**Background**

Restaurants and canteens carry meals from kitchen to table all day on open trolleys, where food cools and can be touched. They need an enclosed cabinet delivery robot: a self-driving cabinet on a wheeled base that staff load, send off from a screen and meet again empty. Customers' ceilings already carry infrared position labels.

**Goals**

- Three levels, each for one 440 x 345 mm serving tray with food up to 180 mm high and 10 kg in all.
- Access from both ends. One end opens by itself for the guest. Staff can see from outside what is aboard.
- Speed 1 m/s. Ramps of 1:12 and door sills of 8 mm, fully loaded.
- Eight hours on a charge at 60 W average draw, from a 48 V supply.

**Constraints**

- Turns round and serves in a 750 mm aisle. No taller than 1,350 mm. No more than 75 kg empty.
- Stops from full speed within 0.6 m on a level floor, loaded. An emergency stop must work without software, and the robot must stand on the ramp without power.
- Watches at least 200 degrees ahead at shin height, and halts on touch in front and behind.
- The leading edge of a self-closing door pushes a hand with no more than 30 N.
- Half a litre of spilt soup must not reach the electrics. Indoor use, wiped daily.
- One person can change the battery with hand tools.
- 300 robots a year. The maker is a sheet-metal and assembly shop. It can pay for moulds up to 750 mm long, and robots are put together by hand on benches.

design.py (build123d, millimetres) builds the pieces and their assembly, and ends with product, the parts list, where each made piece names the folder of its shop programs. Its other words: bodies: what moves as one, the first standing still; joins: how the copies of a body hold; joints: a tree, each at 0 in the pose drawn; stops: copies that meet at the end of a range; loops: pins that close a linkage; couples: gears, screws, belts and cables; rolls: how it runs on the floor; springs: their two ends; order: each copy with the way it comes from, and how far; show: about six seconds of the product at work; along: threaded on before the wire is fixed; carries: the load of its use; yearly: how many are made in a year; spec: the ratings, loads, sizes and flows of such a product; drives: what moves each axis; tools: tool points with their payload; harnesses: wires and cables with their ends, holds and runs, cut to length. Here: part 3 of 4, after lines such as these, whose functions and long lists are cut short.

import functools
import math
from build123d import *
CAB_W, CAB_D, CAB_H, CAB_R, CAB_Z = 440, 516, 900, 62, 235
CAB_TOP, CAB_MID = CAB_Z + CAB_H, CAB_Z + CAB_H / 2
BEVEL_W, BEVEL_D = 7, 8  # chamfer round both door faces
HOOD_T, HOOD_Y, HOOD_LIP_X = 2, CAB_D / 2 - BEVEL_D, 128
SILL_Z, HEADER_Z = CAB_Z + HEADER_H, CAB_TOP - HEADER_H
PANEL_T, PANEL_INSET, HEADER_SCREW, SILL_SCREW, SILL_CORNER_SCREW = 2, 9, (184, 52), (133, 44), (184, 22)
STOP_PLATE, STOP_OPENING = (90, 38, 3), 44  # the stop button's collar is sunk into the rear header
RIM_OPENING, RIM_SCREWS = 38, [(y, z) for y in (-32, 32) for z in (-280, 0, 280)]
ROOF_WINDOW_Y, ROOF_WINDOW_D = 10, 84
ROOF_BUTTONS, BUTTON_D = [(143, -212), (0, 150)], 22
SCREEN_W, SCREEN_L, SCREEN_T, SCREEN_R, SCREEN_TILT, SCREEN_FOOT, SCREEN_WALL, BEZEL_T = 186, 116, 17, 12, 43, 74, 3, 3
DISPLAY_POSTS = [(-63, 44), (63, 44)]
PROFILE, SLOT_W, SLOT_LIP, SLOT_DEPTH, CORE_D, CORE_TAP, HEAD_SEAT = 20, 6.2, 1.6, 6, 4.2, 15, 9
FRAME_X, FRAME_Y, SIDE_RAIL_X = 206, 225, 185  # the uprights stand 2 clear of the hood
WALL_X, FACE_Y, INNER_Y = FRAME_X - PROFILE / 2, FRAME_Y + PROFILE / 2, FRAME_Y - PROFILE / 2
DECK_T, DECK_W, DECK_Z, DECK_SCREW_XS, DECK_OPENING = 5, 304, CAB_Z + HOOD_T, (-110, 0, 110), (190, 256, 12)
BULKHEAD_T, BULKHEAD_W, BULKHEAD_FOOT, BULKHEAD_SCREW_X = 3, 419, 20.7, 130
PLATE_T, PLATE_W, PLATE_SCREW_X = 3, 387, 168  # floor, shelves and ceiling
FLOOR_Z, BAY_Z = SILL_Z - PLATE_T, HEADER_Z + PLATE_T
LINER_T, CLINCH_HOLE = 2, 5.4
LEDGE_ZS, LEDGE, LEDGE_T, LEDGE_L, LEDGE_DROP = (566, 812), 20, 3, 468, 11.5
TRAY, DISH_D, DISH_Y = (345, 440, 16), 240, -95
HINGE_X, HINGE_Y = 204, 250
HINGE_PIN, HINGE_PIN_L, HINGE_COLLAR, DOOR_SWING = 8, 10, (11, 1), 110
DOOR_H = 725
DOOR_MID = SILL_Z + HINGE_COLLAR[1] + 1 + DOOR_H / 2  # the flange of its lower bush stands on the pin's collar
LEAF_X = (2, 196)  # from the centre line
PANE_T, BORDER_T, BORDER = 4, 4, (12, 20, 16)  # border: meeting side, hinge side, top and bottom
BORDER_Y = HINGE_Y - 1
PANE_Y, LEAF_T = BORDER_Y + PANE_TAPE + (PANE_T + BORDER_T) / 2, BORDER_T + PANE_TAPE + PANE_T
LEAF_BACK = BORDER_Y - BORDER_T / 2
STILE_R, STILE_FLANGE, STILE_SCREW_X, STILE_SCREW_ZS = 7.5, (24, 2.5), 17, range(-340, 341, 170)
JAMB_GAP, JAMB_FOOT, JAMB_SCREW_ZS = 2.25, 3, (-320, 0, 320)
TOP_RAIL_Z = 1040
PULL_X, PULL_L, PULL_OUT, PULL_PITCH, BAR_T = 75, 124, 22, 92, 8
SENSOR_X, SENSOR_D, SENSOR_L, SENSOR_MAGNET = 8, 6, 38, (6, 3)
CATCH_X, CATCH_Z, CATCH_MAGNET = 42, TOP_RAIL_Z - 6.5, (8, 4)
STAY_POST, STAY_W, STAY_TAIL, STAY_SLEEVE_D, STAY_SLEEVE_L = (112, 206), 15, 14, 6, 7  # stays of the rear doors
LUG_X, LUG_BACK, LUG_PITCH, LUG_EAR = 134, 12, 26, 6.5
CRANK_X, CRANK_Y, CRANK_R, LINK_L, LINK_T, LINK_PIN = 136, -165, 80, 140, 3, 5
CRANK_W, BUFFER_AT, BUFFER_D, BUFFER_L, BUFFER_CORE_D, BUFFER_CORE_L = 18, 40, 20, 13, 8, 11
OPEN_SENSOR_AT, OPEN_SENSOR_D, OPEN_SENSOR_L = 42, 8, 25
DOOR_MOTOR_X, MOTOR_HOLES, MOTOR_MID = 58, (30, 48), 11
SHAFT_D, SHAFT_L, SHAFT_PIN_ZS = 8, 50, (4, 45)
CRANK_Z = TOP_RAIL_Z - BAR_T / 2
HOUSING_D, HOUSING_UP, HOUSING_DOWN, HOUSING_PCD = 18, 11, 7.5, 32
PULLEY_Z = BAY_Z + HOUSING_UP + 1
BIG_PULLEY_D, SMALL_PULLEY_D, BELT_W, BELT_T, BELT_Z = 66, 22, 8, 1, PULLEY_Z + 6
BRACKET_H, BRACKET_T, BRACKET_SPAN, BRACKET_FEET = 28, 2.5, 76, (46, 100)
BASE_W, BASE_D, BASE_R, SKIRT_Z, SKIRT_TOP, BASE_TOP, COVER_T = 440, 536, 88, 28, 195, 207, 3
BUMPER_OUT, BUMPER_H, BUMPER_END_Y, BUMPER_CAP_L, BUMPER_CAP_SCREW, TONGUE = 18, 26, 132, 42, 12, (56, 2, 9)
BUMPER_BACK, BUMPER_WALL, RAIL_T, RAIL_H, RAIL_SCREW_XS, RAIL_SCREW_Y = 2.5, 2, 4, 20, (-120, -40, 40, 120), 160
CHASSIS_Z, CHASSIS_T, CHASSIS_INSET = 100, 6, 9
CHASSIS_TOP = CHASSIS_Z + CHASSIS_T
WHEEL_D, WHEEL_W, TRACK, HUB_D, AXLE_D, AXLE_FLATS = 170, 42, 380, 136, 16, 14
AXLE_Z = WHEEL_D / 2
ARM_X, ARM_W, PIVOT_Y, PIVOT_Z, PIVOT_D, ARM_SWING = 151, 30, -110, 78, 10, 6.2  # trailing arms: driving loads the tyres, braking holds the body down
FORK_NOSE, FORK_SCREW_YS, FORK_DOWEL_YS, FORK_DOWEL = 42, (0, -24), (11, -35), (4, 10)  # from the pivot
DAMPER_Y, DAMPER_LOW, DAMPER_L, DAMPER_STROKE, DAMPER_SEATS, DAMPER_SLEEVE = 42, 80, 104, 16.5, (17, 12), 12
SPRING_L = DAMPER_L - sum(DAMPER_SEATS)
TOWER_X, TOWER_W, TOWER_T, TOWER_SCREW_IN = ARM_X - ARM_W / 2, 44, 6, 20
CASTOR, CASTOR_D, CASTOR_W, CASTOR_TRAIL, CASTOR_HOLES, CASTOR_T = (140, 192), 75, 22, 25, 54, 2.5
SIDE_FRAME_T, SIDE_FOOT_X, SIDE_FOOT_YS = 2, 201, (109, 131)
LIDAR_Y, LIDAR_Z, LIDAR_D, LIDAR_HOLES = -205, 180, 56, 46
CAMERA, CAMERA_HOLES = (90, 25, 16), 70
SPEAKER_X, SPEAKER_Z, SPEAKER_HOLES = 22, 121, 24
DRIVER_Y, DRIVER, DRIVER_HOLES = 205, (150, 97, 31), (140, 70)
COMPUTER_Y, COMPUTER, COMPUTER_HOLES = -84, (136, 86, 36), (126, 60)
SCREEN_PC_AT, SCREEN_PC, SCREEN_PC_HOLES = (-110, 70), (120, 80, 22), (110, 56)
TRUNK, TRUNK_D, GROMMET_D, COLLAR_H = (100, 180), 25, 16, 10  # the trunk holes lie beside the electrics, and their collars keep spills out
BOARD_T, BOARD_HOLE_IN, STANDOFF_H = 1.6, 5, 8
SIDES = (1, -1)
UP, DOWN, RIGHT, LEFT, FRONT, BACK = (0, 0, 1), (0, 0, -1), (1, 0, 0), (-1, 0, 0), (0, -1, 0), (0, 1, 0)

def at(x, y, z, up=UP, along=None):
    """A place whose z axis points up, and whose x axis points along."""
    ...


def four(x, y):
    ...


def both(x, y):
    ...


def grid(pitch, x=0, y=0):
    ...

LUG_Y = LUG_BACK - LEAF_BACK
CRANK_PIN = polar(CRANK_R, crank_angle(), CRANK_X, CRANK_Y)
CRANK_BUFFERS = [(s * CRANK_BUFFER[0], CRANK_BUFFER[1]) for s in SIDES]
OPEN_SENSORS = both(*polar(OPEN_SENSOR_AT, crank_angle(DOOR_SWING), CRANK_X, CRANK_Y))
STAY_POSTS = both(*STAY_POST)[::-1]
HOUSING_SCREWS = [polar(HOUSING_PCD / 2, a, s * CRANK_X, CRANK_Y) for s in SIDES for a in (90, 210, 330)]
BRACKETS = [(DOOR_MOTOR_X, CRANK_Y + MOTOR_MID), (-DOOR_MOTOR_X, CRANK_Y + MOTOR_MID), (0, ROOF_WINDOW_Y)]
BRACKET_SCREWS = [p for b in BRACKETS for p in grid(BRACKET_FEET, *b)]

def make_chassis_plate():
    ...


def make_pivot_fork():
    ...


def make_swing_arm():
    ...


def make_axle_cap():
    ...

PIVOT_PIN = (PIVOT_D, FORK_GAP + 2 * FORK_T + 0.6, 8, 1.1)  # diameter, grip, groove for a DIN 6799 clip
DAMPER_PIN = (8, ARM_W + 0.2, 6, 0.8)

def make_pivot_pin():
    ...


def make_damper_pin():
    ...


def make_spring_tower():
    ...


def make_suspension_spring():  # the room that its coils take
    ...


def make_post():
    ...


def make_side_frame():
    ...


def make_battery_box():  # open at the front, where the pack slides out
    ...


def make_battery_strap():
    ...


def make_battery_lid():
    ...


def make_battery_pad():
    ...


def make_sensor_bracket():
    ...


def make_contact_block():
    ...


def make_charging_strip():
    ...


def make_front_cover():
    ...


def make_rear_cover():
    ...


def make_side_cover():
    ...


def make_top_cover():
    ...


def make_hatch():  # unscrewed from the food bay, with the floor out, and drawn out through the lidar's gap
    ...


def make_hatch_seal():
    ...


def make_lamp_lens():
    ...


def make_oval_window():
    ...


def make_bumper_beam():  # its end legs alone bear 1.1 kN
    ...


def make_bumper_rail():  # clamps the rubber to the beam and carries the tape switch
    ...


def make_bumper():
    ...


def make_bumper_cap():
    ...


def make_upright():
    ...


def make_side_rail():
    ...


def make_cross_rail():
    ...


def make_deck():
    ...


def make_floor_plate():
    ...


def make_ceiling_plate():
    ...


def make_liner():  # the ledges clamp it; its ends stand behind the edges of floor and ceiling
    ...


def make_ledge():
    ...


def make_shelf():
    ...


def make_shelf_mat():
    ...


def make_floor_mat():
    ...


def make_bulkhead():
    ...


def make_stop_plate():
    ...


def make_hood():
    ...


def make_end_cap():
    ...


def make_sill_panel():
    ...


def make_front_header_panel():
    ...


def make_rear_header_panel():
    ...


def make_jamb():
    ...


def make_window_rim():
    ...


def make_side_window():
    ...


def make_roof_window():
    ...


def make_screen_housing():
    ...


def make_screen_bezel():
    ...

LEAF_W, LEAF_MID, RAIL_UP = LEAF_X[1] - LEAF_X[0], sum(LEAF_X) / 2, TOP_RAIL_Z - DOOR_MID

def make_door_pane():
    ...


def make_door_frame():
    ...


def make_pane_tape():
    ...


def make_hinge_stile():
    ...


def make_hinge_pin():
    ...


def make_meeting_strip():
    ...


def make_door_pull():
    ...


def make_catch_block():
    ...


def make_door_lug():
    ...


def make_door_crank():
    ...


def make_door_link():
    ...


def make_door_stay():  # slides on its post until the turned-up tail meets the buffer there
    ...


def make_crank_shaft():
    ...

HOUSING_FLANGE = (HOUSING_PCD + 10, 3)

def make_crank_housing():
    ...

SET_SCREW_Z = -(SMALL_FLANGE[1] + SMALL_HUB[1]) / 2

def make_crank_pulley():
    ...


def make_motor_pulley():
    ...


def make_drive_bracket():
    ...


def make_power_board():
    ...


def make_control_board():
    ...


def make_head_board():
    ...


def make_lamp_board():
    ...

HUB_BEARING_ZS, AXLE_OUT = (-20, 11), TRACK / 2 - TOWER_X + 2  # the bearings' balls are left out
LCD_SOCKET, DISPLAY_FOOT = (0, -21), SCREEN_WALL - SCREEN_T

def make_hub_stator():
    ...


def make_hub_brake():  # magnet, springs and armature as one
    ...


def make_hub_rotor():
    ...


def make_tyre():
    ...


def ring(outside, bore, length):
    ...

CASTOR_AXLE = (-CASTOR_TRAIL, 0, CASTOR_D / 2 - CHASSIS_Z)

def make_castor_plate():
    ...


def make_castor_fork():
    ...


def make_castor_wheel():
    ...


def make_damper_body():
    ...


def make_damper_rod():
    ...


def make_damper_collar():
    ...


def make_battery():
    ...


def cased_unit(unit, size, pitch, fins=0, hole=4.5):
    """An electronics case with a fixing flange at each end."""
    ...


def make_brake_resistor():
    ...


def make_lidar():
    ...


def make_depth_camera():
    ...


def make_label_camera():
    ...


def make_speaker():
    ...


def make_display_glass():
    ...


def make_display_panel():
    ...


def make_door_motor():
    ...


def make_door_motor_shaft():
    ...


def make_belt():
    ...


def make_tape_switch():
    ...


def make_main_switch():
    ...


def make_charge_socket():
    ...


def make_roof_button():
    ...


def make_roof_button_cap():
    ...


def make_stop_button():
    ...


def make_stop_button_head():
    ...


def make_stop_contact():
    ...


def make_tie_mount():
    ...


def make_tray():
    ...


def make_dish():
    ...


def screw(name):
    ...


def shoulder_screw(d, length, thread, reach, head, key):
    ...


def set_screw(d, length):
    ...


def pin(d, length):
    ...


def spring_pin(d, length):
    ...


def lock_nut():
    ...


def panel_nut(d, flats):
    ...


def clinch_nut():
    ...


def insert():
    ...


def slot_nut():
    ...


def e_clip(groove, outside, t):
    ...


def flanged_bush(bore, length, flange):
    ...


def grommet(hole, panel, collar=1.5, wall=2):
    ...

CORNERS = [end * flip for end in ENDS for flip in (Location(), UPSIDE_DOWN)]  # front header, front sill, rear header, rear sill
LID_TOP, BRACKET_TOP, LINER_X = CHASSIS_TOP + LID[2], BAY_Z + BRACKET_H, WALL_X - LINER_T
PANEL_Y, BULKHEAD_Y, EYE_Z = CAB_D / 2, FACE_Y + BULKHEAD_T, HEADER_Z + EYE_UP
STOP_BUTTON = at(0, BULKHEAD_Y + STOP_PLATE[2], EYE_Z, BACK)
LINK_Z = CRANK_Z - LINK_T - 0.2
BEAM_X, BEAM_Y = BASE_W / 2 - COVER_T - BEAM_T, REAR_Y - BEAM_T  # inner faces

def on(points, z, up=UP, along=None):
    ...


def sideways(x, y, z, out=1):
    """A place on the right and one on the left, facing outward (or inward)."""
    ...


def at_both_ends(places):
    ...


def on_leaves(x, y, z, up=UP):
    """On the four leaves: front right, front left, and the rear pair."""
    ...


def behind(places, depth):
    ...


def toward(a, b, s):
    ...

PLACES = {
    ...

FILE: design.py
    "Jamb screw": [c * at(FRAME_X, -FACE_Y - JAMB_FOOT, CAB_MID + z, FRONT) for c in CORNERS for z in JAMB_SCREW_ZS],
    "Stop button": [STOP_BUTTON],
    "Hinge stile": at_both_ends([at(s * HINGE_X, -HINGE_Y, DOOR_MID, (0, 0, s), (s, 0, 0)) for s in SIDES]),
    "Door pane": at_both_ends([at(s * LEAF_MID, -PANE_Y, DOOR_MID, (0, -s, 0), (s, 0, 0)) for s in SIDES]),
    "Door frame": at_both_ends([at(s * LEAF_MID, -BORDER_Y, DOOR_MID, (0, -s, 0), (s, 0, 0)) for s in SIDES]),
    "Pane tape": at_both_ends([at(s * LEAF_MID, -(BORDER_Y + PANE_Y) / 2, DOOR_MID, (0, -s, 0), (s, 0, 0)) for s in SIDES]),
    "Meeting strip": on_leaves(LEAF_X[0], LEAF_BACK + LEAF_T / 2, DOOR_MID),
    "Door pull": at_both_ends([Pos(s * PULL_X, -PANE_Y - PANE_T / 2, TOP_RAIL_Z) for s in SIDES]),
    "Pull screw": on_leaves(PULL_X - PULL_PITCH / 2, LEAF_BACK, TOP_RAIL_Z, BACK),
    "Stile screw": [p for z in STILE_SCREW_ZS for p in on_leaves(HINGE_X - STILE_SCREW_X, LEAF_BACK - STILE_FLANGE[1], DOOR_MID + z, BACK)],
    "Door magnet": on_leaves(CATCH_X, LEAF_BACK, TOP_RAIL_Z, FRONT)[2:],
    "Sensor magnet": on_leaves(SENSOR_X, LEAF_BACK, TOP_RAIL_Z, FRONT),
    "Door lug": at_both_ends([Pos(s * LUG_X, LUG_Y, CRANK_Z) for s in SIDES]),
    "Long lug screw": on_leaves(LUG_X - LUG_PITCH / 2, LEAF_BACK - LUG_EAR, TOP_RAIL_Z, BACK),
    "Short lug screw": on_leaves(LUG_X + LUG_PITCH / 2, LEAF_BACK - LUG_EAR, TOP_RAIL_Z, BACK),
    "Door crank": [at(s * CRANK_X, CRANK_Y, CRANK_Z, UP, toward((CRANK_X, CRANK_Y), CRANK_PIN, s)) for s in SIDES],
    "Door link": [at(s * CRANK_PIN[0], CRANK_PIN[1], LINK_Z, UP, toward(CRANK_PIN, (LUG_X, LUG_Y), s)) for s in SIDES],
    "Link screw": on(both(*CRANK_PIN) + both(LUG_X, LUG_Y) + both(-LUG_X, -LUG_Y), CRANK_Z, DOWN),
    "Door stay": [at(s * LUG_X, -LUG_Y, LINK_Z, UP, toward((LUG_X, -LUG_Y), STAY_POST, s)) for s in SIDES[::-1]],
    "Stay buffer": on(STAY_POSTS, HEADER_Z, DOWN),
    "Open sensor": on(OPEN_SENSORS, HEADER_Z - 3.5),
    "Open sensor nut": on(OPEN_SENSORS, BAY_Z, DOWN) + on(OPEN_SENSORS, HEADER_Z),
    "Crank housing": [Pos(s * CRANK_X, CRANK_Y, BAY_Z) for s in SIDES],
    "Crank bush": [at(s * CRANK_X, CRANK_Y, BAY_Z + z, up) for s in SIDES for z, up in ((HOUSING_UP, UP), (-HOUSING_DOWN, DOWN))],
    "Housing screw": on(HOUSING_SCREWS, BAY_Z + HOUSING_FLANGE[1]),
    "Crank buffer": on(CRANK_BUFFERS, HEADER_Z, DOWN),
    "Drive bracket": on(BRACKETS, BAY_Z),
    "Bracket screw": on(BRACKET_SCREWS, BAY_Z + BRACKET_T),
    "Unit screw": on([p for b in BRACKETS for p in grid(MOTOR_HOLES, *b)], BRACKET_TOP - BRACKET_T, DOWN),
    "Door motor": [Pos(s * DOOR_MOTOR_X, CRANK_Y, BRACKET_TOP) for s in SIDES],
    "Motor pulley": [Pos(s * DOOR_MOTOR_X, CRANK_Y, BELT_Z) for s in SIDES],
    "Door belt": [at(s * DOOR_MOTOR_X, CRANK_Y, BELT_Z, UP, (s, 0, 0)) for s in SIDES],
    "Label camera": on(BRACKETS[2:], BRACKET_TOP),
}
# Copies that sit on another piece: that piece, and the places on it
CARRIED = {
    "Castor fork": ("Castor plate", Location()),
    "Castor wheel": ("Castor plate", at(*CASTOR_AXLE, BACK)),
    "Swing arm": ("Pivot fork", Rot(0, 0, 180)),
    "Pivot clip": ("Pivot pin", Location((0, 0, PIVOT_PIN[1]), 90)),
    "Damper clip": ("Damper pin", Location((0, 0, DAMPER_PIN[1]), 90)),
    "Hub motor rotor": ("Hub motor stator", Location()),
    "Tyre": ("Hub motor stator", Location()),
    "Hub brake": ("Hub motor stator", Location()),
    "Hub brake disc": ("Hub motor stator", Pos(0, 0, -17)),
    "Hub bearing inner ring": ("Hub motor stator", *[Pos(0, 0, z) for z in HUB_BEARING_ZS]),
    "Hub bearing outer ring": ("Hub bearing inner ring", Location()),
    "Damper rod": ("Damper body", Location()),
    "Damper collar": ("Damper body", Pos(0, 0, DAMPER_SEATS[0] - 3)),
    "Damper screw": ("Damper sleeve", at(0, 0, -TOWER_T, DOWN)),
    "Damper washer": ("Damper sleeve", Pos(0, 0, ARM_W)),
    "Damper nut": ("Damper washer", Pos(0, 0, 1.6)),
    "Suspension spring": ("Damper body", Pos(0, 0, DAMPER_SEATS[0])),
    "Board screw": ("Standoff", Pos(0, 0, STANDOFF_H + BOARD_T)),
    "Lamp screw": ("Lamp spacer", Pos(0, 0, 2 + BOARD_T)),
    "Tape switch": ("Bumper", Location()),
    "Bumper rail": ("Bumper", Location()),
    "Bumper beam": ("Bumper", Location()),
    "Bumper screw": ("Bumper", *[at(x, -BEAM_Y, BUMPER_H / 2, BACK) for x in RAIL_SCREW_XS], *sideways(BEAM_X, -RAIL_SCREW_Y, BUMPER_H / 2, -1)),
    "Bumper cap screw": ("Bumper cap", at(BUMPER_CAP_SCREW, 0, -COVER_T, DOWN)),
    "Charge socket nut": ("Charge socket", Pos(0, 0, -COVER_T)),
    "Ledge nut": ("Shelf screw", at(0, 0, -PLATE_T - LEDGE_T, DOWN)),
    "Bulkhead nut": ("Panel screw", at(0, 0, FACE_Y - PANEL_Y, DOWN)),
    "Hinge screw": ("Hinge pin", at(0, 0, -BULKHEAD_T, DOWN)),
    "Shelf mat": ("Shelf", Pos(0, 0, PLATE_T)),
    "Dish": ("Tray", Pos(0, DISH_Y, 3)),
    "Roof button cap": ("Roof button", Location()),
    "Roof button nut": ("Roof button", Pos(0, 0, -HOOD_T)),
    "Display panel": ("Display glass", Location()),
    "Display screw": ("Display glass", *on(DISPLAY_POSTS, -SCREEN_T, DOWN)),
    "Rim screw": ("Window rim", *on(RIM_SCREWS, LINER_X - CAB_W / 2, DOWN)),
    "Stop plate": ("Stop button", Pos(0, 0, -STOP_PLATE[2])),
    "Stop plate screw": ("Stop plate", *on(both(CAMERA_HOLES / 2, 0), -BULKHEAD_T, DOWN)),
    "Stop button head": ("Stop button", Location()),
    "Stop button nut": ("Stop plate", Location()),
    "Stop contact": ("Stop button", Location()),
    "Door bush": ("Hinge stile", at(0, 0, DOOR_H / 2), at(0, 0, -DOOR_H / 2, DOWN)),
    "Buffer core": ("Crank buffer", Location()),
    "Buffer screw": ("Crank buffer", Pos(0, 0, BUFFER_CORE_L)),
    "Stay buffer core": ("Stay buffer", Location()),
    "Stay sleeve": ("Stay buffer", Pos(0, 0, BUFFER_CORE_L)),
    "Stay washer": ("Stay sleeve", Pos(0, 0, STAY_SLEEVE_L)),
    "Stay screw": ("Stay washer", Pos(0, 0, 0.8)),
    "Crank magnet": ("Door crank", at(OPEN_SENSOR_AT, 0, BAR_T, DOWN)),
    "Link bush": ("Door link", Location(), Pos(LINK_L, 0)),
    "Crank shaft": ("Door crank", Location()),
    "Crank pulley": ("Door crank", Pos(0, 0, PULLEY_Z - CRANK_Z)),
    "Cross pin": ("Door crank", *[at(0, 8, z, BACK, UP) for z in SHAFT_PIN_ZS]),
    "Door motor shaft": ("Door motor", Location()),
    "Pulley set screw": ("Motor pulley", at(SHAFT_D / 2 + 5, 0, SET_SCREW_Z, RIGHT)),
}
for piece, (carrier, *places) in CARRIED.items():
    PLACES[piece] = [c * p for c in PLACES[carrier] for p in places]
PLACES["Link bush"] += PLACES["Door stay"]
PLACES["Cover nut"] = [p * at(0, 0, -COVER_T - SIDE_FRAME_T - 0.1 * (k >= 8), DOWN) for k, p in enumerate(PLACES["Cover screw"])]  # eight sit in the curve of the wings
PANELS = behind(PLACES["End cap"], PANEL_T - BEVEL_D)
PLACES.update({"Front header panel": PANELS[:1], "Rear header panel": PANELS[2:3], "Sill panel": PANELS[1::2]})
# Screws that go into slot nuts, and the thickness that each clamps
SLOT_GRIPS = {"Deck flange": DECK_T, "Floor": PLATE_T, "Ceiling": PLATE_T, "Catch": BAY_Z - CATCH_Z, "Ledge": LINER_T + LEDGE_T, "Bulkhead": BULKHEAD_T, "Jamb": JAMB_FOOT}
PLACES.update({f"{use} slot nut": behind(PLACES[f"{use} screw"], grip + SLOT_LIP) for use, grip in SLOT_GRIPS.items()})
PLACES.update({nut: [p * Rot(0, 0, 90) for p in PLACES[nut]] for nut in ("Ledge slot nut", "Jamb slot nut")})
# Tie mounts: the copy that each is stuck to, and its place; the bundle runs along its x axis
RISER_Y, RISER_ZS = 150, range(345, 1040, 138)
TIES = {
    "speakers": ("Chassis plate-1", at(0, -185, CHASSIS_TOP, UP, FRONT)),
    "dock": ("Chassis plate-1", at(15, 205, CHASSIS_Z, DOWN, BACK)),
    "rear tape": ("Chassis plate-1", at(-52, 195, CHASSIS_Z, DOWN, BACK)),
    "main": ("Motor driver-1", at(-48, 185, CHASSIS_TOP + DRIVER[2], UP, BACK)),
    "charge": ("Motor driver-1", at(34, 200, CHASSIS_TOP + DRIVER[2], UP, BACK)),
    "bus": ("Battery lid-1", at(82.5, 72, LID_TOP, UP, BACK)),
    "eye tie": ("Door motor-2", at(20 - DOOR_MOTOR_X, CRANK_Y + MOTOR_MID, EYE_Z + 2, RIGHT, BACK)),
    "display tie": ("Door motor-1", at(DOOR_MOTOR_X - 20, CRANK_Y + 26, EYE_Z + 14, LEFT, BACK)),
    "door": ("Label camera-1", at(0, ROOF_WINDOW_Y - 29, EYE_Z + 2, FRONT, LEFT)),
    "network": ("Chassis plate-1", at(-112, -30, CHASSIS_TOP, UP, BACK)),
    "tower": ("Spring tower-2", at(TOWER_T - TOWER_X, DAMPER_Y, 150, RIGHT, BACK)),
    **{f"motor {k}": ("Chassis plate-1", at(s * CASTOR[0], 160, CHASSIS_TOP, UP, BACK)) for k, s in enumerate(SIDES, 1)},
    **{f"lamp {k}": ("Chassis plate-1", at(s * 76, -150, CHASSIS_TOP, UP, FRONT)) for k, s in enumerate(SIDES, 1)},
    **{f"lid {k}": ("Battery lid-1", at(s * 80, -62, LID_TOP, UP, FRONT)) for k, s in enumerate(SIDES, 1)},
    **{f"deck {k}": ("Deck-1", at(s * 135, INNER_Y - DECK_T, 280, FRONT, (s, 0, 0))) for k, s in enumerate(SIDES, 1)},
    **{f"open {k}": (f"Door motor-{k}", at(s * (DOOR_MOTOR_X + 20), CRANK_Y + MOTOR_MID, EYE_Z + 10, (s, 0, 0), BACK)) for k, s in enumerate(SIDES, 1)},
    **{f"riser {k}{level}": (f"Liner-{k}", at(s * WALL_X, RISER_Y, z, (s, 0, 0), UP)) for k, s in enumerate(SIDES, 1) for level, z in zip("abcdef", RISER_ZS)},
    **{name: ("Ceiling plate-1", at(x, y, BAY_Z, UP, way)) for name, x, y, way in [
        ("front catch", 0, -165, BACK), ("sensors", 48, -25, BACK), ("rear catch", 20, 170, RIGHT), ("sensors rear", 62, 140, RIGHT), ("stop", 110, 165, LEFT),
        ("button", 160, -90, FRONT), ("camera tie", -52, -48, LEFT), ("display", -136, -12, BACK)]},
}  # fmt: skip
PLACES["Tie mount"] = [place for _, place in TIES.values()]

# Screws in metal go in with medium thread locker; those that touch ABS, acrylic or polycarbonate have a nylon patch instead.
SCREWS = {
    "Castor screw": "ISO4762 M6x10", "Fork screw": "ISO4762 M6x12", "Tower screw": "ISO4762 M6x12", "Axle screw": "ISO4762 M6x20",
    "Damper screw": "ISO4762 M8x50", "Post screw": "ISO4762 M8x16", "Deck screw": "ISO4762 M8x16", "Side frame screw": "ISO7380 M5x8",
    "Box screw": "ISO7380 M5x8", "Lid screw": "ISO7380 M5x8", "Board screw": "ISO7380 M3x6", "Computer screw": "ISO7380 M3x6",
    "Driver screw": "ISO7380 M4x8", "Sensor bracket screw": "ISO7380 M5x8", "Lidar screw": "ISO7380 M3x6", "Camera screw": "ISO7380 M3x6",
    "Speaker screw": "ISO7380 M3x6", "Lamp screw": "ISO4762 M2.5x10", "Contact block screw": "ISO7380 M4x10", "Strip screw": "ISO7380 M4x12",
    "Top cover screw": "ISO7380 M4x8", "Cover screw": "ISO7380 M4x8", "Bumper cap screw": "TAPPING 2.9x9.5", "Upright screw": "ISO4762 M5x25",
    "Rail screw": "ISO4762 M5x25", "Deck flange screw": "ISO7380 M5x10", "Floor screw": "ISO7380 M5x8", "Ceiling screw": "ISO7380 M5x8",
    "Catch screw": "ISO7380 M5x25", "Ledge screw": "ISO7380 M5x10", "Shelf screw": "ISO7380 M4x8", "Hood screw": "ISO7380 M4x12",
    "Screen screw": "ISO7380 M4x8", "Bulkhead screw": "ISO7380 M5x8", "Hinge screw": "ISO4762 M5x12", "Panel screw": "ISO7380 M4x25",
    "Pull screw": "ISO7380 M3x16", "Stile screw": "ISO7380 M3x6", "Long lug screw": "ISO7380 M3x20", "Short lug screw": "ISO7380 M3x10",
    "Housing screw": "ISO7380 M4x8", "Bracket screw": "ISO7380 M4x8", "Unit screw": "ISO7380 M4x8", "Screen computer screw": "ISO7380 M4x8",
    "Buffer screw": "ISO7380 M4x16", "Stay screw": "ISO7380 M4x25", "Strap screw": "ISO7380 M5x8", "Resistor screw": "ISO7380 M4x8",
    "Beam screw": "ISO4762 M5x12", "Bumper screw": "ISO7380 M4x10", "Hatch screw": "ISO7380 M3x8", "Jamb screw": "ISO7380 M5x8",
    "Rim screw": "TAPPING 2.9x9.5", "Sill corner screw": "TAPPING 2.9x9.5", "Display screw": "ISO7380 M3x8", "Stop plate screw": "ISO7380 M3x6",
}  # fmt: skip


def copies(name, piece):
    return [place * piece for place in PLACES[name]]


def screws(name):
    return copies(name, screw(SCREWS[name]))


if __name__ == "__main__":
    assembly = Compound(children=[
        *copies("Chassis plate", make_chassis_plate()),  # Chassis plate
        *copies("Castor plate", make_castor_plate()),  # Castor plate
        *copies("Pivot fork", make_pivot_fork()),  # Pivot fork
        *copies("Pivot pin", make_pivot_pin()),  # Pivot pin
        *copies("Damper pin", make_damper_pin()),  # Damper pin
        *copies("Hub motor stator", make_hub_stator()),  # Hub motor stator
        *copies("Axle cap", make_axle_cap()),  # Axle cap
        *copies("Damper body", make_damper_body()),  # Damper body
        *copies("Spring tower", make_spring_tower()),  # Spring tower
        *copies("Post", make_post()),  # Post
        *copies("Side frame", make_side_frame()),  # Side frame
        *copies("Battery box", make_battery_box()),  # Battery box
        *copies("Battery", make_battery()),  # Battery
        *copies("Battery pad", make_battery_pad()),  # Battery pad
        *copies("Battery lid", make_battery_lid()),  # Battery lid
        *copies("Power board", make_power_board()),  # Power board
        *copies("Control board", make_control_board()),  # Control board
        *copies("Head board", make_head_board()),  # Head board
        *copies("Sensor bracket", make_sensor_bracket()),  # Sensor bracket
        *copies("Lidar", make_lidar()),  # Lidar
        *copies("Depth camera", make_depth_camera()),  # Depth camera
        *copies("Speaker", make_speaker()),  # Speaker
        *copies("Lamp board", make_lamp_board()),  # Lamp board
        *copies("Contact block", make_contact_block()),  # Contact block

        *copies("Charging strip", make_charging_strip()),  # Charging strip
        *copies("Top cover", make_top_cover()),  # Top cover
        *copies("Front cover", make_front_cover()),  # Front cover
        *copies("Rear cover", make_rear_cover()),  # Rear cover
        *copies("Side cover", make_side_cover()),  # Side cover
        *copies("Lamp lens", make_lamp_lens()),  # Lamp lens
        *copies("Oval window", make_oval_window()),  # Oval window
        *copies("Bumper", make_bumper()),  # Bumper
        *copies("Bumper cap", make_bumper_cap()),  # Bumper cap
        *copies("Main switch", make_main_switch()),  # Main switch
        *copies("Charge socket", make_charge_socket()),  # Charge socket
        *copies("Deck", make_deck()),  # Deck
        *copies("Upright", make_upright()),  # Upright
        *copies("Cross rail", make_cross_rail()),  # Cross rail
        *copies("Side rail", make_side_rail()),  # Side rail
        *copies("Floor plate", make_floor_plate()),  # Floor plate
        *copies("Ceiling plate", make_ceiling_plate()),  # Ceiling plate
        *copies("Catch block", make_catch_block()),  # Catch block
        *copies("Liner", make_liner()),  # Liner
        *copies("Side window", make_side_window()),  # Side window
        *copies("Ledge", make_ledge()),  # Ledge
        *copies("Shelf", make_shelf()),  # Shelf
        *copies("Floor mat", make_floor_mat()),  # Floor mat
        *copies("Tray", make_tray()),  # Tray
        *copies("Hood", make_hood()),  # Hood
        *copies("Window rim", make_window_rim()),  # Window rim
        *copies("Roof window", make_roof_window()),  # Roof window
        *copies("Roof button", make_roof_button()),  # Roof button
        *copies("Screen housing", make_screen_housing()),  # Screen housing
        *copies("Screen bezel", make_screen_bezel()),  # Screen bezel
        *copies("Display glass", make_display_glass()),  # Display glass
        *copies("Bulkhead", make_bulkhead()),  # Bulkhead
        *copies("Hinge pin", make_hinge_pin()),  # Hinge pin
        *copies("End cap", make_end_cap()),  # End cap
        *copies("Jamb", make_jamb()),  # Jamb
        *copies("Stop button", make_stop_button()),  # Stop button
        *copies("Hinge stile", make_hinge_stile()),  # Hinge stile
        *copies("Door pane", make_door_pane()),  # Door pane
        *copies("Door frame", make_door_frame()),  # Door frame
        *copies("Meeting strip", make_meeting_strip()),  # Meeting strip
        *copies("Door pull", make_door_pull()),  # Door pull
        *copies("Door lug", make_door_lug()),  # Door lug
        *copies("Door crank", make_door_crank()),  # Door crank
        *copies("Door link", make_door_link()),  # Door link
        *copies("Crank housing", make_crank_housing()),  # Crank housing
        *copies("Drive bracket", make_drive_bracket()),  # Drive bracket
        *copies("Door motor", make_door_motor()),  # Door motor
        *copies("Motor pulley", make_motor_pulley()),  # Motor pulley
        *copies("Door belt", make_belt()),  # Door belt
        *copies("Label camera", make_label_camera()),  # Label camera
        *copies("Castor fork", make_castor_fork()),  # Castor fork
        *copies("Castor wheel", make_castor_wheel()),  # Castor wheel
        *copies("Swing arm", make_swing_arm()),  # Swing arm
        *copies("Hub motor rotor", make_hub_rotor()),  # Hub motor rotor
        *copies("Tyre", make_tyre()),  # Tyre
        *copies("Damper rod", make_damper_rod()),  # Damper rod
        *copies("Damper collar", make_damper_collar()),  # Damper collar
        *copies("Suspension spring", make_suspension_spring()),  # Suspension spring
        *copies("Tape switch", make_tape_switch()),  # Tape switch
        *copies("Shelf mat", make_shelf_mat()),  # Shelf mat
        *copies("Dish", make_dish()),  # Dish
        *copies("Roof button cap", make_roof_button_cap()),  # Roof button cap
        *copies("Display panel", make_display_panel()),  # Display panel
        *copies("Stop button head", make_stop_button_head()),  # Stop button head
        *copies("Stop contact", make_stop_contact()),  # Stop contact
        *copies("Crank shaft", make_crank_shaft()),  # Crank shaft
        *copies("Crank pulley", make_crank_pulley()),  # Crank pulley
        *copies("Door motor shaft", make_door_motor_shaft()),  # Door motor shaft
        *copies("Front header panel", make_front_header_panel()),  # Front header panel
        *copies("Rear header panel", make_rear_header_panel()),  # Rear header panel
        *copies("Sill panel", make_sill_panel()),  # Sill panel
        *copies("Battery strap", make_battery_strap()),  # Battery strap
        *copies("Bumper beam", make_bumper_beam()),  # Bumper beam
        *copies("Bumper rail", make_bumper_rail()),  # Bumper rail
        *copies("Hatch", make_hatch()),  # Hatch
        *copies("Hatch seal", make_hatch_seal()),  # Hatch seal
        *copies("Stop plate", make_stop_plate()),  # Stop plate
        *copies("Door stay", make_door_stay()),  # Door stay
        *copies("Pane tape", make_pane_tape()),  # Pane tape
        *copies("Hub brake", make_hub_brake()),  # Hub brake
        *copies("Brake resistor", make_brake_resistor()),  # Brake resistor
        *copies("Tie mount", make_tie_mount()),  # Tie mount
        *copies("Arm bush", flanged_bush(PIVOT_D, 10, 18)),  # Arm bush
        *copies("Damper sleeve", ring(DAMPER_SLEEVE, 8.2, ARM_W)),  # Damper sleeve
        *copies("Chassis grommet", grommet(GROMMET_D, CHASSIS_T)),  # Chassis grommet
        *copies("Standoff", ring(4.2, 3, STANDOFF_H)),  # Standoff
        *copies("Navigation computer", cased_unit("Navigation computer", COMPUTER, COMPUTER_HOLES, 17, 3.4)),  # Navigation computer
        *copies("Motor driver", cased_unit("Motor driver", DRIVER, DRIVER_HOLES)),  # Motor driver
        *copies("Lamp spacer", ring(6, 2.7, 2)),  # Lamp spacer
        *copies("Cover grommet", grommet(TRUNK_D, COVER_T, COLLAR_H)),  # Cover grommet
        *copies("Deck grommet", grommet(TRUNK_D, DECK_T, COLLAR_H)),  # Deck grommet
        *copies("Ceiling nut", clinch_nut()),  # Ceiling nut
        *copies("Catch magnet", pin(*CATCH_MAGNET)),  # Catch magnet
        *copies("Door sensor", pin(SENSOR_D, SENSOR_L)),  # Door sensor
        *copies("Hood nut", clinch_nut()),  # Hood nut
        *copies("Screen computer", cased_unit("Screen computer", SCREEN_PC, SCREEN_PC_HOLES, 9)),  # Screen computer
        *copies("Door magnet", pin(*CATCH_MAGNET)),  # Door magnet
        *copies("Sensor magnet", pin(*SENSOR_MAGNET)),  # Sensor magnet
        *copies("Link screw", shoulder_screw(LINK_PIN, LINK_T + 0.2, 4, 6, (9, 2.5), 3)),  # Link screw
        *copies("Crank bush", flanged_bush(SHAFT_D, 7.5, 15)),  # Crank bush
        *copies("Crank buffer", ring(BUFFER_D, BUFFER_CORE_D, BUFFER_L)),  # Crank buffer
        *copies("Pivot clip", e_clip(8, 16, 1)),  # Pivot clip
        *copies("Damper clip", e_clip(6, 12, 0.7)),  # Damper clip
        *copies("Hub bearing inner ring", ring(22, 17, 7)),  # Hub bearing inner ring
        *copies("Hub bearing outer ring", ring(30, 22.1, 7)),  # Hub bearing outer ring
        *copies("Damper washer", ring(16, 8.4, 1.6)),  # Damper washer
        *copies("Damper nut", lock_nut()),  # Damper nut
        *copies("Charge socket nut", panel_nut(16, 19)),  # Charge socket nut
        *copies("Ledge nut", clinch_nut()),  # Ledge nut
        *copies("Bulkhead nut", clinch_nut()),  # Bulkhead nut
        *copies("Roof button nut", panel_nut(BUTTON_D, 25)),  # Roof button nut
        *copies("Stop button nut", panel_nut(BUTTON_D, 27)),  # Stop button nut
        *copies("Door bush", flanged_bush(HINGE_PIN, 7.5, 15)),  # Door bush
        *copies("Buffer core", ring(BUFFER_CORE_D, 4.3, BUFFER_CORE_L)),  # Buffer core
        *copies("Link bush", ring(LINK_PIN + 2, LINK_PIN + 0.04, LINK_T)),  # Link bush
        *copies("Cross pin", spring_pin(3, 16)),  # Cross pin
        *copies("Pulley set screw", set_screw(4, 6)),  # Pulley set screw
        *copies("Cover nut", clinch_nut()),  # Cover nut
        *copies("Hub brake disc", ring(82, 46, 2.8)),  # Hub brake disc
        *copies("Fork dowel", pin(*FORK_DOWEL)),  # Fork dowel
        *copies("Lidar seal", grommet(LIDAR_D + 4, COVER_T, wall=2.5)),  # Lidar seal
        *copies("Hatch insert", insert()),  # Hatch insert
        *copies("Stay buffer", ring(BUFFER_D, BUFFER_CORE_D, BUFFER_L)),  # Stay buffer
        *copies("Stay buffer core", ring(BUFFER_CORE_D, 4.3, BUFFER_CORE_L)),  # Stay buffer core
        *copies("Stay sleeve", ring(STAY_SLEEVE_D, 4.3, STAY_SLEEVE_L)),  # Stay sleeve
        *copies("Stay washer", ring(9, 4.3, 0.8)),  # Stay washer
        *copies("Open sensor", pin(OPEN_SENSOR_D, OPEN_SENSOR_L)),  # Open sensor
        *copies("Open sensor nut", panel_nut(OPEN_SENSOR_D, 13)),  # Open sensor nut
        *copies("Crank magnet", pin(*SENSOR_MAGNET)),  # Crank magnet
        *copies("Jamb slot nut", slot_nut()),  # Jamb slot nut
        *copies("Deck flange slot nut", slot_nut()),  # Deck flange slot nut
        *copies("Floor slot nut", slot_nut()),  # Floor slot nut
        *copies("Ceiling slot nut", slot_nut()),  # Ceiling slot nut
        *copies("Catch slot nut", slot_nut()),  # Catch slot nut
        *copies("Ledge slot nut", slot_nut()),  # Ledge slot nut
        *copies("Bulkhead slot nut", slot_nut()),  # Bulkhead slot nut
        *screws("Castor screw"),  # Castor screw
        *screws("Fork screw"),  # Fork screw
        *screws("Axle screw"),  # Axle screw
        *screws("Tower screw"),  # Tower screw
        *screws("Post screw"),  # Post screw
        *screws("Side frame screw"),  # Side frame screw
        *screws("Box screw"),  # Box screw
        *screws("Lid screw"),  # Lid screw
        *screws("Computer screw"),  # Computer screw
        *screws("Screen computer screw"),  # Screen computer screw
        *screws("Driver screw"),  # Driver screw
        *screws("Sensor bracket screw"),  # Sensor bracket screw
        *screws("Lidar screw"),  # Lidar screw
        *screws("Camera screw"),  # Camera screw
        *screws("Speaker screw"),  # Speaker screw
        *screws("Contact block screw"),  # Contact block screw
        *screws("Strip screw"),  # Strip screw
        *screws("Top cover screw"),  # Top cover screw
        *screws("Cover screw"),  # Cover screw
        *screws("Deck screw"),  # Deck screw
        *screws("Upright screw"),  # Upright screw
        *screws("Rail screw"),  # Rail screw
        *screws("Floor screw"),  # Floor screw
        *screws("Ceiling screw"),  # Ceiling screw
        *screws("Catch screw"),  # Catch screw
        *screws("Ledge screw"),  # Ledge screw
        *screws("Shelf screw"),  # Shelf screw
        *screws("Hood screw"),  # Hood screw
        *screws("Screen screw"),  # Screen screw
        *screws("Bulkhead screw"),  # Bulkhead screw
        *screws("Panel screw"),  # Panel screw
        *screws("Pull screw"),  # Pull screw
        *screws("Stile screw"),  # Stile screw
        *screws("Long lug screw"),  # Long lug screw
        *screws("Short lug screw"),  # Short lug screw
        *screws("Housing screw"),  # Housing screw
        *screws("Bracket screw"),  # Bracket screw
        *screws("Unit screw"),  # Unit screw
        *screws("Damper screw"),  # Damper screw
        *screws("Board screw"),  # Board screw
        *screws("Lamp screw"),  # Lamp screw
        *screws("Bumper cap screw"),  # Bumper cap screw
        *screws("Deck flange screw"),  # Deck flange screw
        *screws("Hinge screw"),  # Hinge screw
        *screws("Buffer screw"),  # Buffer screw
        *screws("Stay screw"),  # Stay screw
        *screws("Strap screw"),  # Strap screw
        *screws("Resistor screw"),  # Resistor screw
        *screws("Beam screw"),  # Beam screw
        *screws("Bumper screw"),  # Bumper screw
        *screws("Hatch screw"),  # Hatch screw
        *screws("Jamb screw"),  # Jamb screw
        *screws("Rim screw"),  # Rim screw
        *screws("Sill corner screw"),  # Sill corner screw
        *screws("Display screw"),  # Display screw
        *screws("Stop plate screw"),  # Stop plate screw
    ])  # fmt: skip


# ---------------------------------------------------------------- product


def every(*names):
    return [f"{name}-{k + 1}" for name in names for k in range(len(PLACES[name]))]


def some(name, *numbers):
    return [f"{name}-{k}" for k in numbers] if numbers else every(name)


def nth(k, *names):
    return [f"{name}-{k}" for name in names]


def pair(name, k):
    return some(name, 2 * k - 1, 2 * k)


def on_side(name, side):
    return [copy for copy, place in zip(every(name), PLACES[name]) if side * place.position.X > 0]


def put(names, way=None, travel=60):
    return [{"put": names, "from": way, "travel": travel} if way else {"put": names}]


def bring(names, *path):
    return [{"put": names, "path": path}]


def along_axis(names, travel=40, sign=1):
    """Steps for copies that come in along their own z axis: one for each direction."""
    ways = {}
    for copy in names:
        name, _, k = copy.rpartition("-")
        ways.setdefault(tuple(round(sign * v, 4) + 0 for v in PLACES[name][int(k) - 1].z_axis.direction), []).append(copy)
    return [step for way, group in ways.items() for step in put(group, way, travel)]


def drive(*names):
    return [step for name in names for step in along_axis(every(name))]


def one_by_one(names, way, travel):
    return [step for copy in names for step in put([copy], way, travel)]


def slide_in(nuts, way, travel):
    """Slot nuts go in from the profile's end, the farthest first."""
    rows = {}
    for copy in nuts:
        name, _, k = copy.rpartition("-")
        rows.setdefault(round(PLACES[name][int(k) - 1].position.dot(Vector(way))), []).append(copy)
    return [step for _, row in sorted(rows.items()) for step in put(row, way, travel)]


def group(name, *steps):
    return [{"group": name, "steps": sum(steps, [])}]


def joined(how, pieces, hosts):
    """Joins the pieces to the hosts in turn, as many to each."""
    return [[piece, hosts[k * len(hosts) // len(pieces)], how] for k, piece in enumerate(pieces)]


PURPLE, GRAPHITE, BLACK = "#9a6a8c paint", "#45443f paint", "black paint"
STEEL, SHEET_AL, BAR_AL, PROFILE_AL, TURNED = "mild steel S235", "aluminium 5052-H32", "aluminium 6061-T6", "aluminium 6063-T6", "free-cutting steel 11SMnPb30"
MADE = [
    (STEEL, "zinc steel", "Chassis plate", "Pivot fork", "Axle cap", "Spring tower", "Side frame", "Battery box", "Battery lid", "Sensor bracket", "Drive bracket"),
    (STEEL, "zinc steel", "Battery strap", "Bumper beam", "Bumper rail"),
    (STEEL, "yellow paint", "Stop plate"),
    (STEEL, BLACK, "Bulkhead"),
    (TURNED, "blackened steel", "Post"),
    ("stainless steel 303", "stainless steel", "Pivot pin", "Damper pin", "Crank shaft", "Hinge pin"),
    ("stainless steel 304", "stainless steel", "Door link", "Door stay"),
    ("spring steel", "blackened steel", "Suspension spring"),
    ("brass C260", "nickel", "Charging strip"),
    (BAR_AL, "aluminium", "Swing arm", "Crank housing", "Crank pulley", "Motor pulley"),
    (BAR_AL, BLACK, "Door frame", "Door pull", "Door lug", "Door crank"),
    (SHEET_AL, "aluminium", "Deck", "Floor plate", "Ceiling plate", "Shelf"),
    (SHEET_AL, PURPLE, "Hood"),
    (PROFILE_AL, "aluminium", "Upright", "Cross rail", "Side rail", "Ledge"),
    (PROFILE_AL, PURPLE, "Jamb", "Hinge stile"),
    ("ABS", GRAPHITE, "Front cover", "Rear cover", "Side cover"),
    ("ABS", "black plastic", "Top cover", "Hatch"),
    ("ABS", "#77706b plastic", "Liner"),
    ("ABS", PURPLE, "End cap", "Bumper cap", "Screen housing", "Screen bezel"),
    ("ABS", "chrome", "Window rim"),
    ("PA12", "black plastic", "Contact block", "Catch block"),
    ("PC", "clear", "Door pane"),
    ("acrylic", "clear", "Side window"),
    ("acrylic", "#e6dcf5 plastic", "Lamp lens"),  # opal
    ("acrylic", "black plastic", "Sill panel", "Front header panel", "Rear header panel"),
    ("acrylic", "#3a3438 plastic", "Oval window", "Roof window"),  # clear to infrared
    ("PVC", "black plastic", "Meeting strip"),
    ("rubber EPDM", "black rubber", "Bumper"),
    ("silicone", "#e8413c plastic", "Shelf mat", "Floor mat"),
    ("foam", "black rubber", "Battery pad", "Hatch seal"),
    ("FR4", "green plastic", "Power board", "Control board", "Head board", "Lamp board"),
]


def thread(d, pitch, z0, z1, points=((0, 0),), male=False):
    return [{"male": male, "d": d, "pitch": pitch, "from": [*p, z0], "to": [*p, z1]} for p in points]


def bought(name, material, finish, grams, threads=None, **more):
    return {"bought": name, "material": material, "finish": finish, "grams": grams, **({"threads": threads} if threads else {}), **more}


HUB_MOTOR = "brushless hub motor 48 V 150 W, 5 N m rated, 12 N m peak, 170 solid tyre, two sealed ball bearings, Hall sensors, 1024 line encoder and spring-applied brake 6 N m, 12 V 6 W"
CASTOR_UNIT = "swivel castor, top plate 68 x 68, 75 x 22 polyurethane, 50 kg"
DAMPER = "coil-over oil damper, 104 between eyes, stroke 33, with end buffers"
GEAR_MOTOR = "worm gear motor 12 V 30 rpm, 1.8 N m, 58 x 40, shaft 8 x 25, with Hall encoder"
TOUCH_DISPLAY = "touch display 7 inch 1024 x 600, 5 V 2.5 W, with cover glass"
E_STOP = "emergency stop button 22 mm, 40 mm head 32 high, twist release, 1 NC"
PUSH_BUTTON = "flush push button 22 mm, momentary, 5 A, 2.8 tabs"
SOCKET = "circular panel socket GX16, 2 pins, 7 A 125 V"
BUFFER = "round stop buffer 20 x 13, rubber of 80 Shore A bonded to a steel core, bore 4.3"
SLOT_NUT = "slot nut with sprung ball for profile 20, slot 6, M5, steel"
OPEN_SENSOR = "threaded Hall proximity sensor M8 x 1, 25 long, 3 to 24 V, with lead and two nuts"
BUSH = ("filled pa6 with solid lubricant", "dark grey plastic")
BOUGHT = {
    "Hub motor stator": bought(HUB_MOTOR, "steel", "steel", 1500),
    "Hub motor rotor": bought(HUB_MOTOR, "aluminium", BLACK, 1150),
    "Tyre": bought(HUB_MOTOR, "rubber", "grey rubber", 380),
    "Hub brake": bought(HUB_MOTOR, "steel", "steel", 430),
    "Hub brake disc": bought(HUB_MOTOR, "steel", "steel", 60),
    "Hub bearing inner ring": bought(HUB_MOTOR, "steel", "steel", 6),
    "Hub bearing outer ring": bought(HUB_MOTOR, "steel", "steel", 12),
    "Castor plate": bought(CASTOR_UNIT, "zinc steel", "zinc steel", 140),
    "Castor fork": bought(CASTOR_UNIT, "zinc steel", "zinc steel", 175),
    "Castor wheel": bought(CASTOR_UNIT, "rubber", "grey rubber", 80),
    "Damper body": bought(DAMPER, "aluminium", BLACK, 45),
    "Damper rod": bought(DAMPER, "steel", "chrome", 35),
    "Damper collar": bought(DAMPER, "aluminium", BLACK, 4),
    "Damper sleeve": bought(DAMPER, "steel", "steel", 14),
    "Link screw": bought("low head shoulder screw 5 x 3.2, M4 x 6", "stainless steel 303", "stainless steel", 2, thread(4, 0.7, 0, -6, male=True)),
    "Arm bush": bought("flanged plain bush 10 x 12 x 10, flange 18, plastic", *BUSH, 0.7),
    "Crank bush": bought("flanged plain bush 8 x 10 x 7.5, flange 15, plastic", *BUSH, 0.45),
    "Link bush": bought("plain bush 5 x 7 x 3, plastic", *BUSH, 0.08),
    "Door bush": bought("flanged plain bush 8 x 10 x 7.5, flange 15, plastic", *BUSH, 0.45),
    "Battery": bought("lithium-ion battery pack 48 V 12 Ah with protection board, thermistor and XT60 socket", "plastic", "blue plastic", 3700),
    "Motor driver": bought("two-channel hub servo motor driver 24 to 60 V, 2 x 15 A, CAN, enable input, brake chopper set to 57 V", "aluminium", BLACK, 420),
    "Brake resistor": bought("aluminium-cased braking resistor 15 ohm, 500 J a pulse, with leads", "aluminium", "aluminium", 45),
    "Navigation computer": bought("fanless navigation computer 12 V 12 W with wireless aerial and 2 x 3 W amplifier", "aluminium", "aluminium", 520),
    "Screen computer": bought("Android computer 12 V 6 W, 2 GB, 16 GB", "aluminium", "aluminium", 220),
    "Lidar": bought("lidar scanner 360 degrees 25 m, 5 V 2 W, USB", "plastic", "black plastic", 190, thread(3, 0.5, 0, 6, grid((LIDAR_HOLES, LIDAR_HOLES)))),
    "Depth camera": bought("stereo depth camera 5 V 2 W, USB-C", "aluminium", "dark grey plastic", 60, thread(3, 0.5, 0, 6, [(s * CAMERA_HOLES / 2, 0) for s in SIDES])),
    "Label camera": bought("infrared ceiling label camera 120 degrees, 5 V 1.5 W", "aluminium", "black plastic", 90, thread(4, 0.7, 0, 7, grid(MOTOR_HOLES))),
    "Speaker": bought("boxed loudspeaker 42 x 21 x 16, 4 ohm, 3 W", "plastic", "black plastic", 18, thread(3, 0.5, 0, 6, [(s * SPEAKER_HOLES / 2, 0) for s in SIDES])),
    "Display glass": bought(TOUCH_DISPLAY, "glass", "black plastic", 25),
    "Display panel": bought(TOUCH_DISPLAY, "glass", "#b4bcc8 plastic", 150, thread(3, 0.5, DISPLAY_FOOT, DISPLAY_FOOT + 7, DISPLAY_POSTS)),
    "Door motor": bought(GEAR_MOTOR, "zinc alloy", "zinc alloy", 400, thread(4, 0.7, 0, 6, grid(MOTOR_HOLES, 0, MOTOR_MID))),
    "Door motor shaft": bought(GEAR_MOTOR, "steel", "steel", 15),
    "Crank buffer": bought(BUFFER, "rubber", "black rubber", 4.1),
    "Buffer core": bought(BUFFER, "steel", "zinc steel", 3.1),
    "Stay buffer": bought(BUFFER, "rubber", "black rubber", 4.1),
    "Stay buffer core": bought(BUFFER, "steel", "zinc steel", 3.1),
    "Stay sleeve": bought("brass spacer 6 x 4.3 x 7", "brass", "nickel", 0.7),
    "Open sensor": bought(OPEN_SENSOR, "nickel brass", "nickel", 7, thread(OPEN_SENSOR_D, 1, 0, OPEN_SENSOR_L, male=True)),
    "Open sensor nut": bought(OPEN_SENSOR, "nickel brass", "nickel", 2.4, thread(OPEN_SENSOR_D, 1, 0, -3)),
    "Pane tape": bought("double-sided acrylic foam tape 0.5 thick, off the roll", "foam", "black rubber", 11),
    "Door belt": bought("elastic polyurethane flat belt 8 x 1, endless, 285 long, 40 N at 6% stretch", "rubber", "green rubber", 3),
    "Door sensor": bought("Hall proximity sensor 6 x 38, 3 to 24 V, with lead", "plastic", "black plastic", 5),
    "Tape switch": bought("safety tape switch 18 x 3, normally open with 8k2 end resistor, closes at 10 N, self-adhesive, with lead", "PVC", "yellow plastic", 40),
    "Main switch": bought("round rocker switch, hole 23, on-off, 16 A 60 V DC", "plastic", "black plastic", 8),
    "Charge socket": bought(SOCKET, "nickel brass", "nickel", 10, thread(16, 1, 0, -11, male=True)),
    "Charge socket nut": bought(SOCKET, "nickel brass", "nickel", 3, thread(16, 1, 0, -3)),
    "Roof button": bought(PUSH_BUTTON, "stainless steel 304", "stainless steel", 29, thread(BUTTON_D, 1, 0, -16, male=True)),
    "Roof button cap": bought(PUSH_BUTTON, "stainless steel 304", "stainless steel", 5),
    "Roof button nut": bought(PUSH_BUTTON, "nickel brass", "nickel", 5, thread(BUTTON_D, 1, 0, -3)),
    "Stop button": bought(E_STOP, "plastic", "yellow plastic", 12, thread(BUTTON_D, 1, 0, -13, male=True)),
    "Stop button head": bought(E_STOP, "plastic", "red plastic", 12),
    "Stop button nut": bought(E_STOP, "plastic", "black plastic", 1, thread(BUTTON_D, 1, 0, -3)),
    "Stop contact": bought(E_STOP, "plastic", "black plastic", 18),
    "Chassis grommet": bought("rubber grommet for a 16 mm hole, 16 x 12, 6 mm panel", "rubber", "black rubber", 1.2),
    "Cover grommet": bought("rubber grommet for a 25 mm hole, 25 x 21, 3 mm panel, with a collar 10 high", "rubber", "black rubber", 4.7),
    "Lidar seal": bought("rubber grommet for a 60 mm hole, 60 x 55, 3 mm panel", "rubber", "black rubber", 3.5),
    "Deck grommet": bought("rubber grommet for a 25 mm hole, 25 x 21, 5 mm panel, with a collar 10 high", "rubber", "black rubber", 5),
    "Tray": bought("serving tray 440 x 345", "PP", "#8d8478 plastic", 430, prop=True),
    "Dish": bought("china dish 240", "porcelain", "white plastic", 450, prop=True),
    "Pivot clip": {"bought": "DIN6799 8"},
    "Damper clip": {"bought": "DIN6799 6"},
    "Standoff": {"bought": "STANDOFF M3x8"},
    **{f"{use} nut": {"bought": "CLINCH M4"} for use in ("Cover", "Ledge", "Ceiling", "Hood", "Bulkhead")},
    "Damper nut": {"bought": "ISO7040 M8"},
    "Damper washer": {"bought": "ISO7089 M8"},
    "Stay washer": {"bought": "ISO7089 M4"},
    "Fork dowel": {"bought": "ISO2338 4x10"},
    "Hatch insert": {"bought": "INSERT M3x3"},
    "Cross pin": bought("slotted spring pin ISO 8752 3 x 16, heavy duty, 6.32 kN", "spring steel", "blackened steel", 0.53),
    "Pulley set screw": {"bought": "ISO4026 M4x6"},
    "Sensor magnet": {"bought": "MAGNET 6x3"},
    "Crank magnet": {"bought": "MAGNET 6x3"},
    "Door magnet": {"bought": "MAGNET 8x4"},
    "Catch magnet": {"bought": "MAGNET 8x4"},
    "Lamp spacer": bought("nylon spacer 6 x 2.7 x 2", "PA6", "white plastic", 0.05),
    "Tie mount": bought("self-adhesive cable tie mount 19 x 19, nylon", "PA6", "black plastic", 0.7),
    **{f"{use} slot nut": bought(SLOT_NUT, "mild steel", "zinc steel", 2.7, thread(5, 0.8, 1.3, -3.1)) for use in SLOT_GRIPS},
    **{name: {"bought": size, "finish": "blackened steel"} for name, size in SCREWS.items()},
}

HANDS = [(1, 1, "right"), (2, -1, "left")]
DOORS = ["front right door", "front left door", "rear left door", "rear right door"]
bodies, joints, loops, couples, stops, springs, drives = {"frame": []}, [], [], [], [], [], []


def joint(name, kind, carrier, pieces, point, axis, span=None, **more):
    bodies[name] = pieces
    joints.append({"name": name, "type": kind, "on": carrier, "moves": name, "at": list(point), "axis": axis, **({"range": span} if span else {}), **more})


for k, s, hand in HANDS:
    arm, wheel, damper, plunger = (f"{hand} {name}" for name in ("arm", "wheel", "damper", "damper rod"))
    eye = Vector(s * ARM_X, DAMPER_Y, DAMPER_LOW)
    on_arm = nth(k, "Swing arm", "Axle cap", "Hub motor stator", "Hub brake", "Damper pin", "Damper clip") + pair("Arm bush", k) + pair("Hub bearing inner ring", k) + every("Axle screw")[4 * k - 4 : 4 * k]
    joint(arm, "hinge", "frame", on_arm, (s * ARM_X, PIVOT_Y, PIVOT_Z), RIGHT, [-ARM_SWING, ARM_SWING], holds_by="load")  # the floor holds it against its spring
    joint(wheel, "hinge", arm, nth(k, "Hub motor rotor", "Hub brake disc", "Tyre") + pair("Hub bearing outer ring", k), (s * TRACK / 2, 0, AXLE_Z), RIGHT)
    joint(damper, "hinge", "frame", nth(k, "Damper body"), eye + (0, 0, DAMPER_L), RIGHT)
    joint(plunger, "slide", damper, nth(k, "Damper rod", "Damper collar"), eye, UP)
    loops.append({"between": [plunger, arm], "at": list(eye), "axis": RIGHT})
    stops += [{"joint": arm, "at": end * ARM_SWING, "between": nth(k, "Damper rod", "Damper body")} for end in SIDES]
    springs.append({"copy": f"Suspension spring-{k}", "from": [plunger, list(eye + (0, 0, DAMPER_SEATS[0]))], "to": [damper, list(eye + (0, 0, DAMPER_SEATS[0] + SPRING_L))]})
    drives.append({"joint": wheel, "by": nth(k, "Hub motor stator", "Hub motor rotor"), "rated": 5, "peak": 12, "speed": 675, "brake": True})

for k, (x, y) in enumerate(four(*CASTOR), 1):
    joint(f"castor {k}", "hinge", "frame", nth(k, "Castor fork"), (x, y, CHASSIS_Z), UP)
    joint(f"castor wheel {k}", "hinge", f"castor {k}", nth(k, "Castor wheel"), (x, y + CASTOR_TRAIL, CASTOR_D / 2), RIGHT)

for k, door in enumerate(DOORS, 1):
    leaf = nth(k, "Hinge stile", "Door pane", "Pane tape", "Door frame", "Meeting strip", "Door pull", "Pull screw", "Sensor magnet") + pair("Door bush", k) + every("Stile screw")[k - 1 :: 4]
    leaf += nth(k, "Door lug", "Long lug screw", "Short lug screw") + nth(k + 2, "Link screw") + (nth(k - 2, "Door magnet") if k > 2 else [])
    joint(door, "hinge", "frame", leaf, PLACES["Hinge stile"][k - 1].position, UP if k % 2 else DOWN, [0, DOOR_SWING], **({} if k < 3 else {"holds_by": nth(k - 2, "Door magnet", "Catch magnet")}))
    stops.append({"joint": door, "at": 0, "between": [f"Door frame-{k}", f"Catch block-{(k + 1) // 2}"]})
    stops.append({"joint": door, "at": DOOR_SWING, "between": nth(k, "Door crank", "Crank buffer") if k < 3 else nth(k - 2, "Door stay", "Stay buffer")})

for k, (door, place, post) in enumerate(zip(DOORS[2:], PLACES["Door stay"], STAY_POSTS), 1):
    joint(f"{door} stay", "hinge", door, nth(k, "Door stay") + nth(k + 4, "Link bush"), place.position, UP)
    loops.append({"between": [f"{door} stay", "frame"], "type": "slot", "at": [*post, LINK_Z], "axis": UP, "along": list(place.x_axis.direction)})

for k, s, hand in HANDS:
    crank, link, motor = (f"{hand} door {name}" for name in ("crank", "link", "motor"))
    joint(crank, "hinge", "frame", nth(k, "Door crank", "Crank shaft", "Crank pulley", "Crank magnet", "Link screw") + pair("Cross pin", k), (s * CRANK_X, CRANK_Y, BAY_Z), (0, 0, s))
    joint(link, "hinge", crank, nth(k, "Door link") + pair("Link bush", k), (s * CRANK_PIN[0], CRANK_PIN[1], LINK_Z), UP)
    joint(motor, "hinge", "frame", nth(k, "Door motor shaft", "Motor pulley", "Pulley set screw"), (s * DOOR_MOTOR_X, CRANK_Y, BRACKET_TOP), (0, 0, s))
    loops.append({"between": [link, DOORS[k - 1]], "at": [s * LUG_X, LUG_Y, LINK_Z], "axis": UP})
    couples.append({"follows": motor, "drive": crank, "between": nth(k, "Motor pulley", "Crank pulley"), "belt": f"Door belt-{k}"})
    # The belt slips at 1.9 N m on the crank: 4 N m on the shut door, and 1.2 N m, the least, on the open one.
    # The encoder only sets the speed: a stroke ends at the sensor of the shut leaf, or at that of the open crank.
    drives.append({"joint": DOORS[k - 1], "by": nth(k, "Door motor", "Door motor shaft"), "rated": 1, "peak": 1.2, "speed": 50})

joint("stop button", "slide", "frame", ["Stop button head-1"], STOP_BUTTON.position, FRONT, [0, 5])
for k, button in enumerate(ROOF_BUTTONS, 1):
    joint(f"roof button {k}", "slide", "frame", nth(k, "Roof button cap"), (*button, CAB_TOP), DOWN, [0, 3])

joins = (
    joined("press", every("Arm bush"), every("Swing arm"))
    + joined("press", every("Crank bush"), every("Crank housing"))
    + joined("press", every("Link bush"), some("Door link", 1, 1, 2, 2) + every("Door stay"))
    + joined("press", every("Door bush"), every("Hinge stile"))
    + joined("press", every("Cross pin"), every("Crank shaft"))
    + joined("press", every("Fork dowel"), every("Chassis plate"))
    + joined("press", every("Hatch insert"), every("Top cover"))
    + joined("press", every("Standoff"), every("Battery lid", "Battery lid", "Ceiling plate"))  # standoffs and nuts are clinched: the sheet flows into their grooves
    + joined("press", every("Hood nut"), every("Hood"))
    + joined("press", every("Ledge nut"), some("Ledge", 1, 2, 1, 2, 3, 4, 3, 4))
    + joined("press", every("Ceiling nut"), every("Ceiling plate"))
    + joined("press", every("Bulkhead nut"), every("Bulkhead"))
    + joined("press", on_side("Cover nut", 1) + on_side("Cover nut", -1), every("Side frame"))
    + joined("glue", every("Roof window"), every("Hood"))
    + joined("glue", every("Side window"), every("Liner"))
    + joined("glue", every("Pane tape", "Door pane"), every("Door frame", "Pane tape"))
    + joined("glue", every("Meeting strip"), every("Door frame"))
    + joined("glue", every("Sensor magnet", "Door magnet"), every("Door frame") + some("Door frame", 3, 4))
    + joined("glue", every("Crank magnet"), every("Door crank"))
    + joined("glue", every("Door sensor", "Catch magnet"), some("Catch block", 1, 2, 2))
    + joined("glue", every("Display glass"), every("Screen bezel"))
    + joined("glue", every("Lamp lens", "Oval window"), every("Front cover"))
    + joined("glue", every("Tape switch"), every("Bumper rail"))
    + joined("glue", every("Battery pad"), every("Battery strap"))
    + joined("snap", every("Main switch"), every("Rear cover"))
    + joined("rests", every("Floor mat", "Shelf mat"), every("Floor plate", "Shelf"))
    + joined("rests", every("Tray"), every("Floor mat", "Shelf mat"))
    + joined("rests", every("Dish"), every("Tray"))
    + joined("glue", every("Tie mount"), [host for host, _ in TIES.values()])
)


def wheel_unit(k, s, hand):
    return group(
        f"{hand} strut",
        put(nth(k, "Damper body", "Damper rod", "Damper sleeve")), put(nth(k, "Suspension spring"), DOWN, 110), put(nth(k, "Damper collar"), FRONT),
    ) + group(
        f"{hand} wheel unit",
        put(nth(k, "Swing arm")), along_axis(pair("Arm bush", k)), put([f"@{hand} strut"], UP),
        along_axis(nth(k, "Damper pin"), sign=-1), put(nth(k, "Damper clip"), DOWN),
        put(nth(k, "Hub motor stator", "Hub motor rotor", "Hub brake", "Hub brake disc", "Tyre") + pair("Hub bearing inner ring", k) + pair("Hub bearing outer ring", k), UP, 130),
        put(nth(k, "Axle cap"), UP), put(every("Axle screw")[4 * k - 4 : 4 * k], UP),
    ) + put([f"@{hand} wheel unit"], DOWN, 200)  # fmt: skip


def bumper_unit(k, out):
    return (
        group(f"safety edge {k}", put(nth(k, "Bumper rail")), put(nth(k, "Tape switch"), out, 150), put(nth(k, "Bumper"), UP))
        + group(f"bumper unit {k}", put(nth(k, "Bumper beam")), put([f"@safety edge {k}"], out, 160), along_axis(every("Bumper screw")[6 * k - 6 : 6 * k]))
        + bring([f"@bumper unit {k}"], (0, 0, -10), (0, 160 * out[1], 0))
    )


def bracket_unit(k):
    screwed = put(every("Unit screw")[4 * k - 4 : 4 * k], DOWN)
    if k == 3:
        steps = put(["Label camera-1"], UP) + screwed
    else:
        steps = put(nth(k, "Door motor", "Door motor shaft"), UP) + screwed + put(nth(k, "Motor pulley"), DOWN) + along_axis(nth(k, "Pulley set screw"))
    return group(f"bracket unit {k}", put(nth(k, "Drive bracket")), steps) + put([f"@bracket unit {k}"], UP)


def crank_unit(k):
    return group(f"pulley shaft {k}", put(nth(k, "Crank shaft")), put(nth(k, "Crank pulley"), UP), along_axis(nth(2 * k, "Cross pin"), 50)) + put([f"@pulley shaft {k}"], UP)


def door_leaf(k):
    out, inward, middle = (FRONT, BACK, (-1) ** k) if k < 3 else (BACK, FRONT, -((-1) ** k))
    fittings = put(nth(k, "Door lug"), inward) + put(nth(k, "Long lug screw", "Short lug screw") + (nth(k - 2, "Door magnet") if k > 2 else []), inward)
    return group(
        DOORS[k - 1],
        put(nth(k, "Door frame")), put(nth(k, "Pane tape"), out), put(nth(k, "Door pane"), out), put(nth(k, "Sensor magnet"), inward), put(nth(k, "Meeting strip"), (middle, 0, 0)),
        put(nth(k, "Hinge stile"), inward), put(every("Stile screw")[k - 1 :: 4], inward), along_axis(pair("Door bush", k)),
        put(nth(k, "Door pull"), out), put(nth(k, "Pull screw"), inward), fittings,
    )  # fmt: skip


def bulkhead_unit(k, inward):
    pins, screws = (DOWN, UP) if k % 2 else (UP, DOWN)
    return put(nth(k, "Bulkhead")) + put(pair("Bulkhead nut", k), inward) + put(pair("Hinge pin", k), pins) + put(pair("Hinge screw", k), screws)
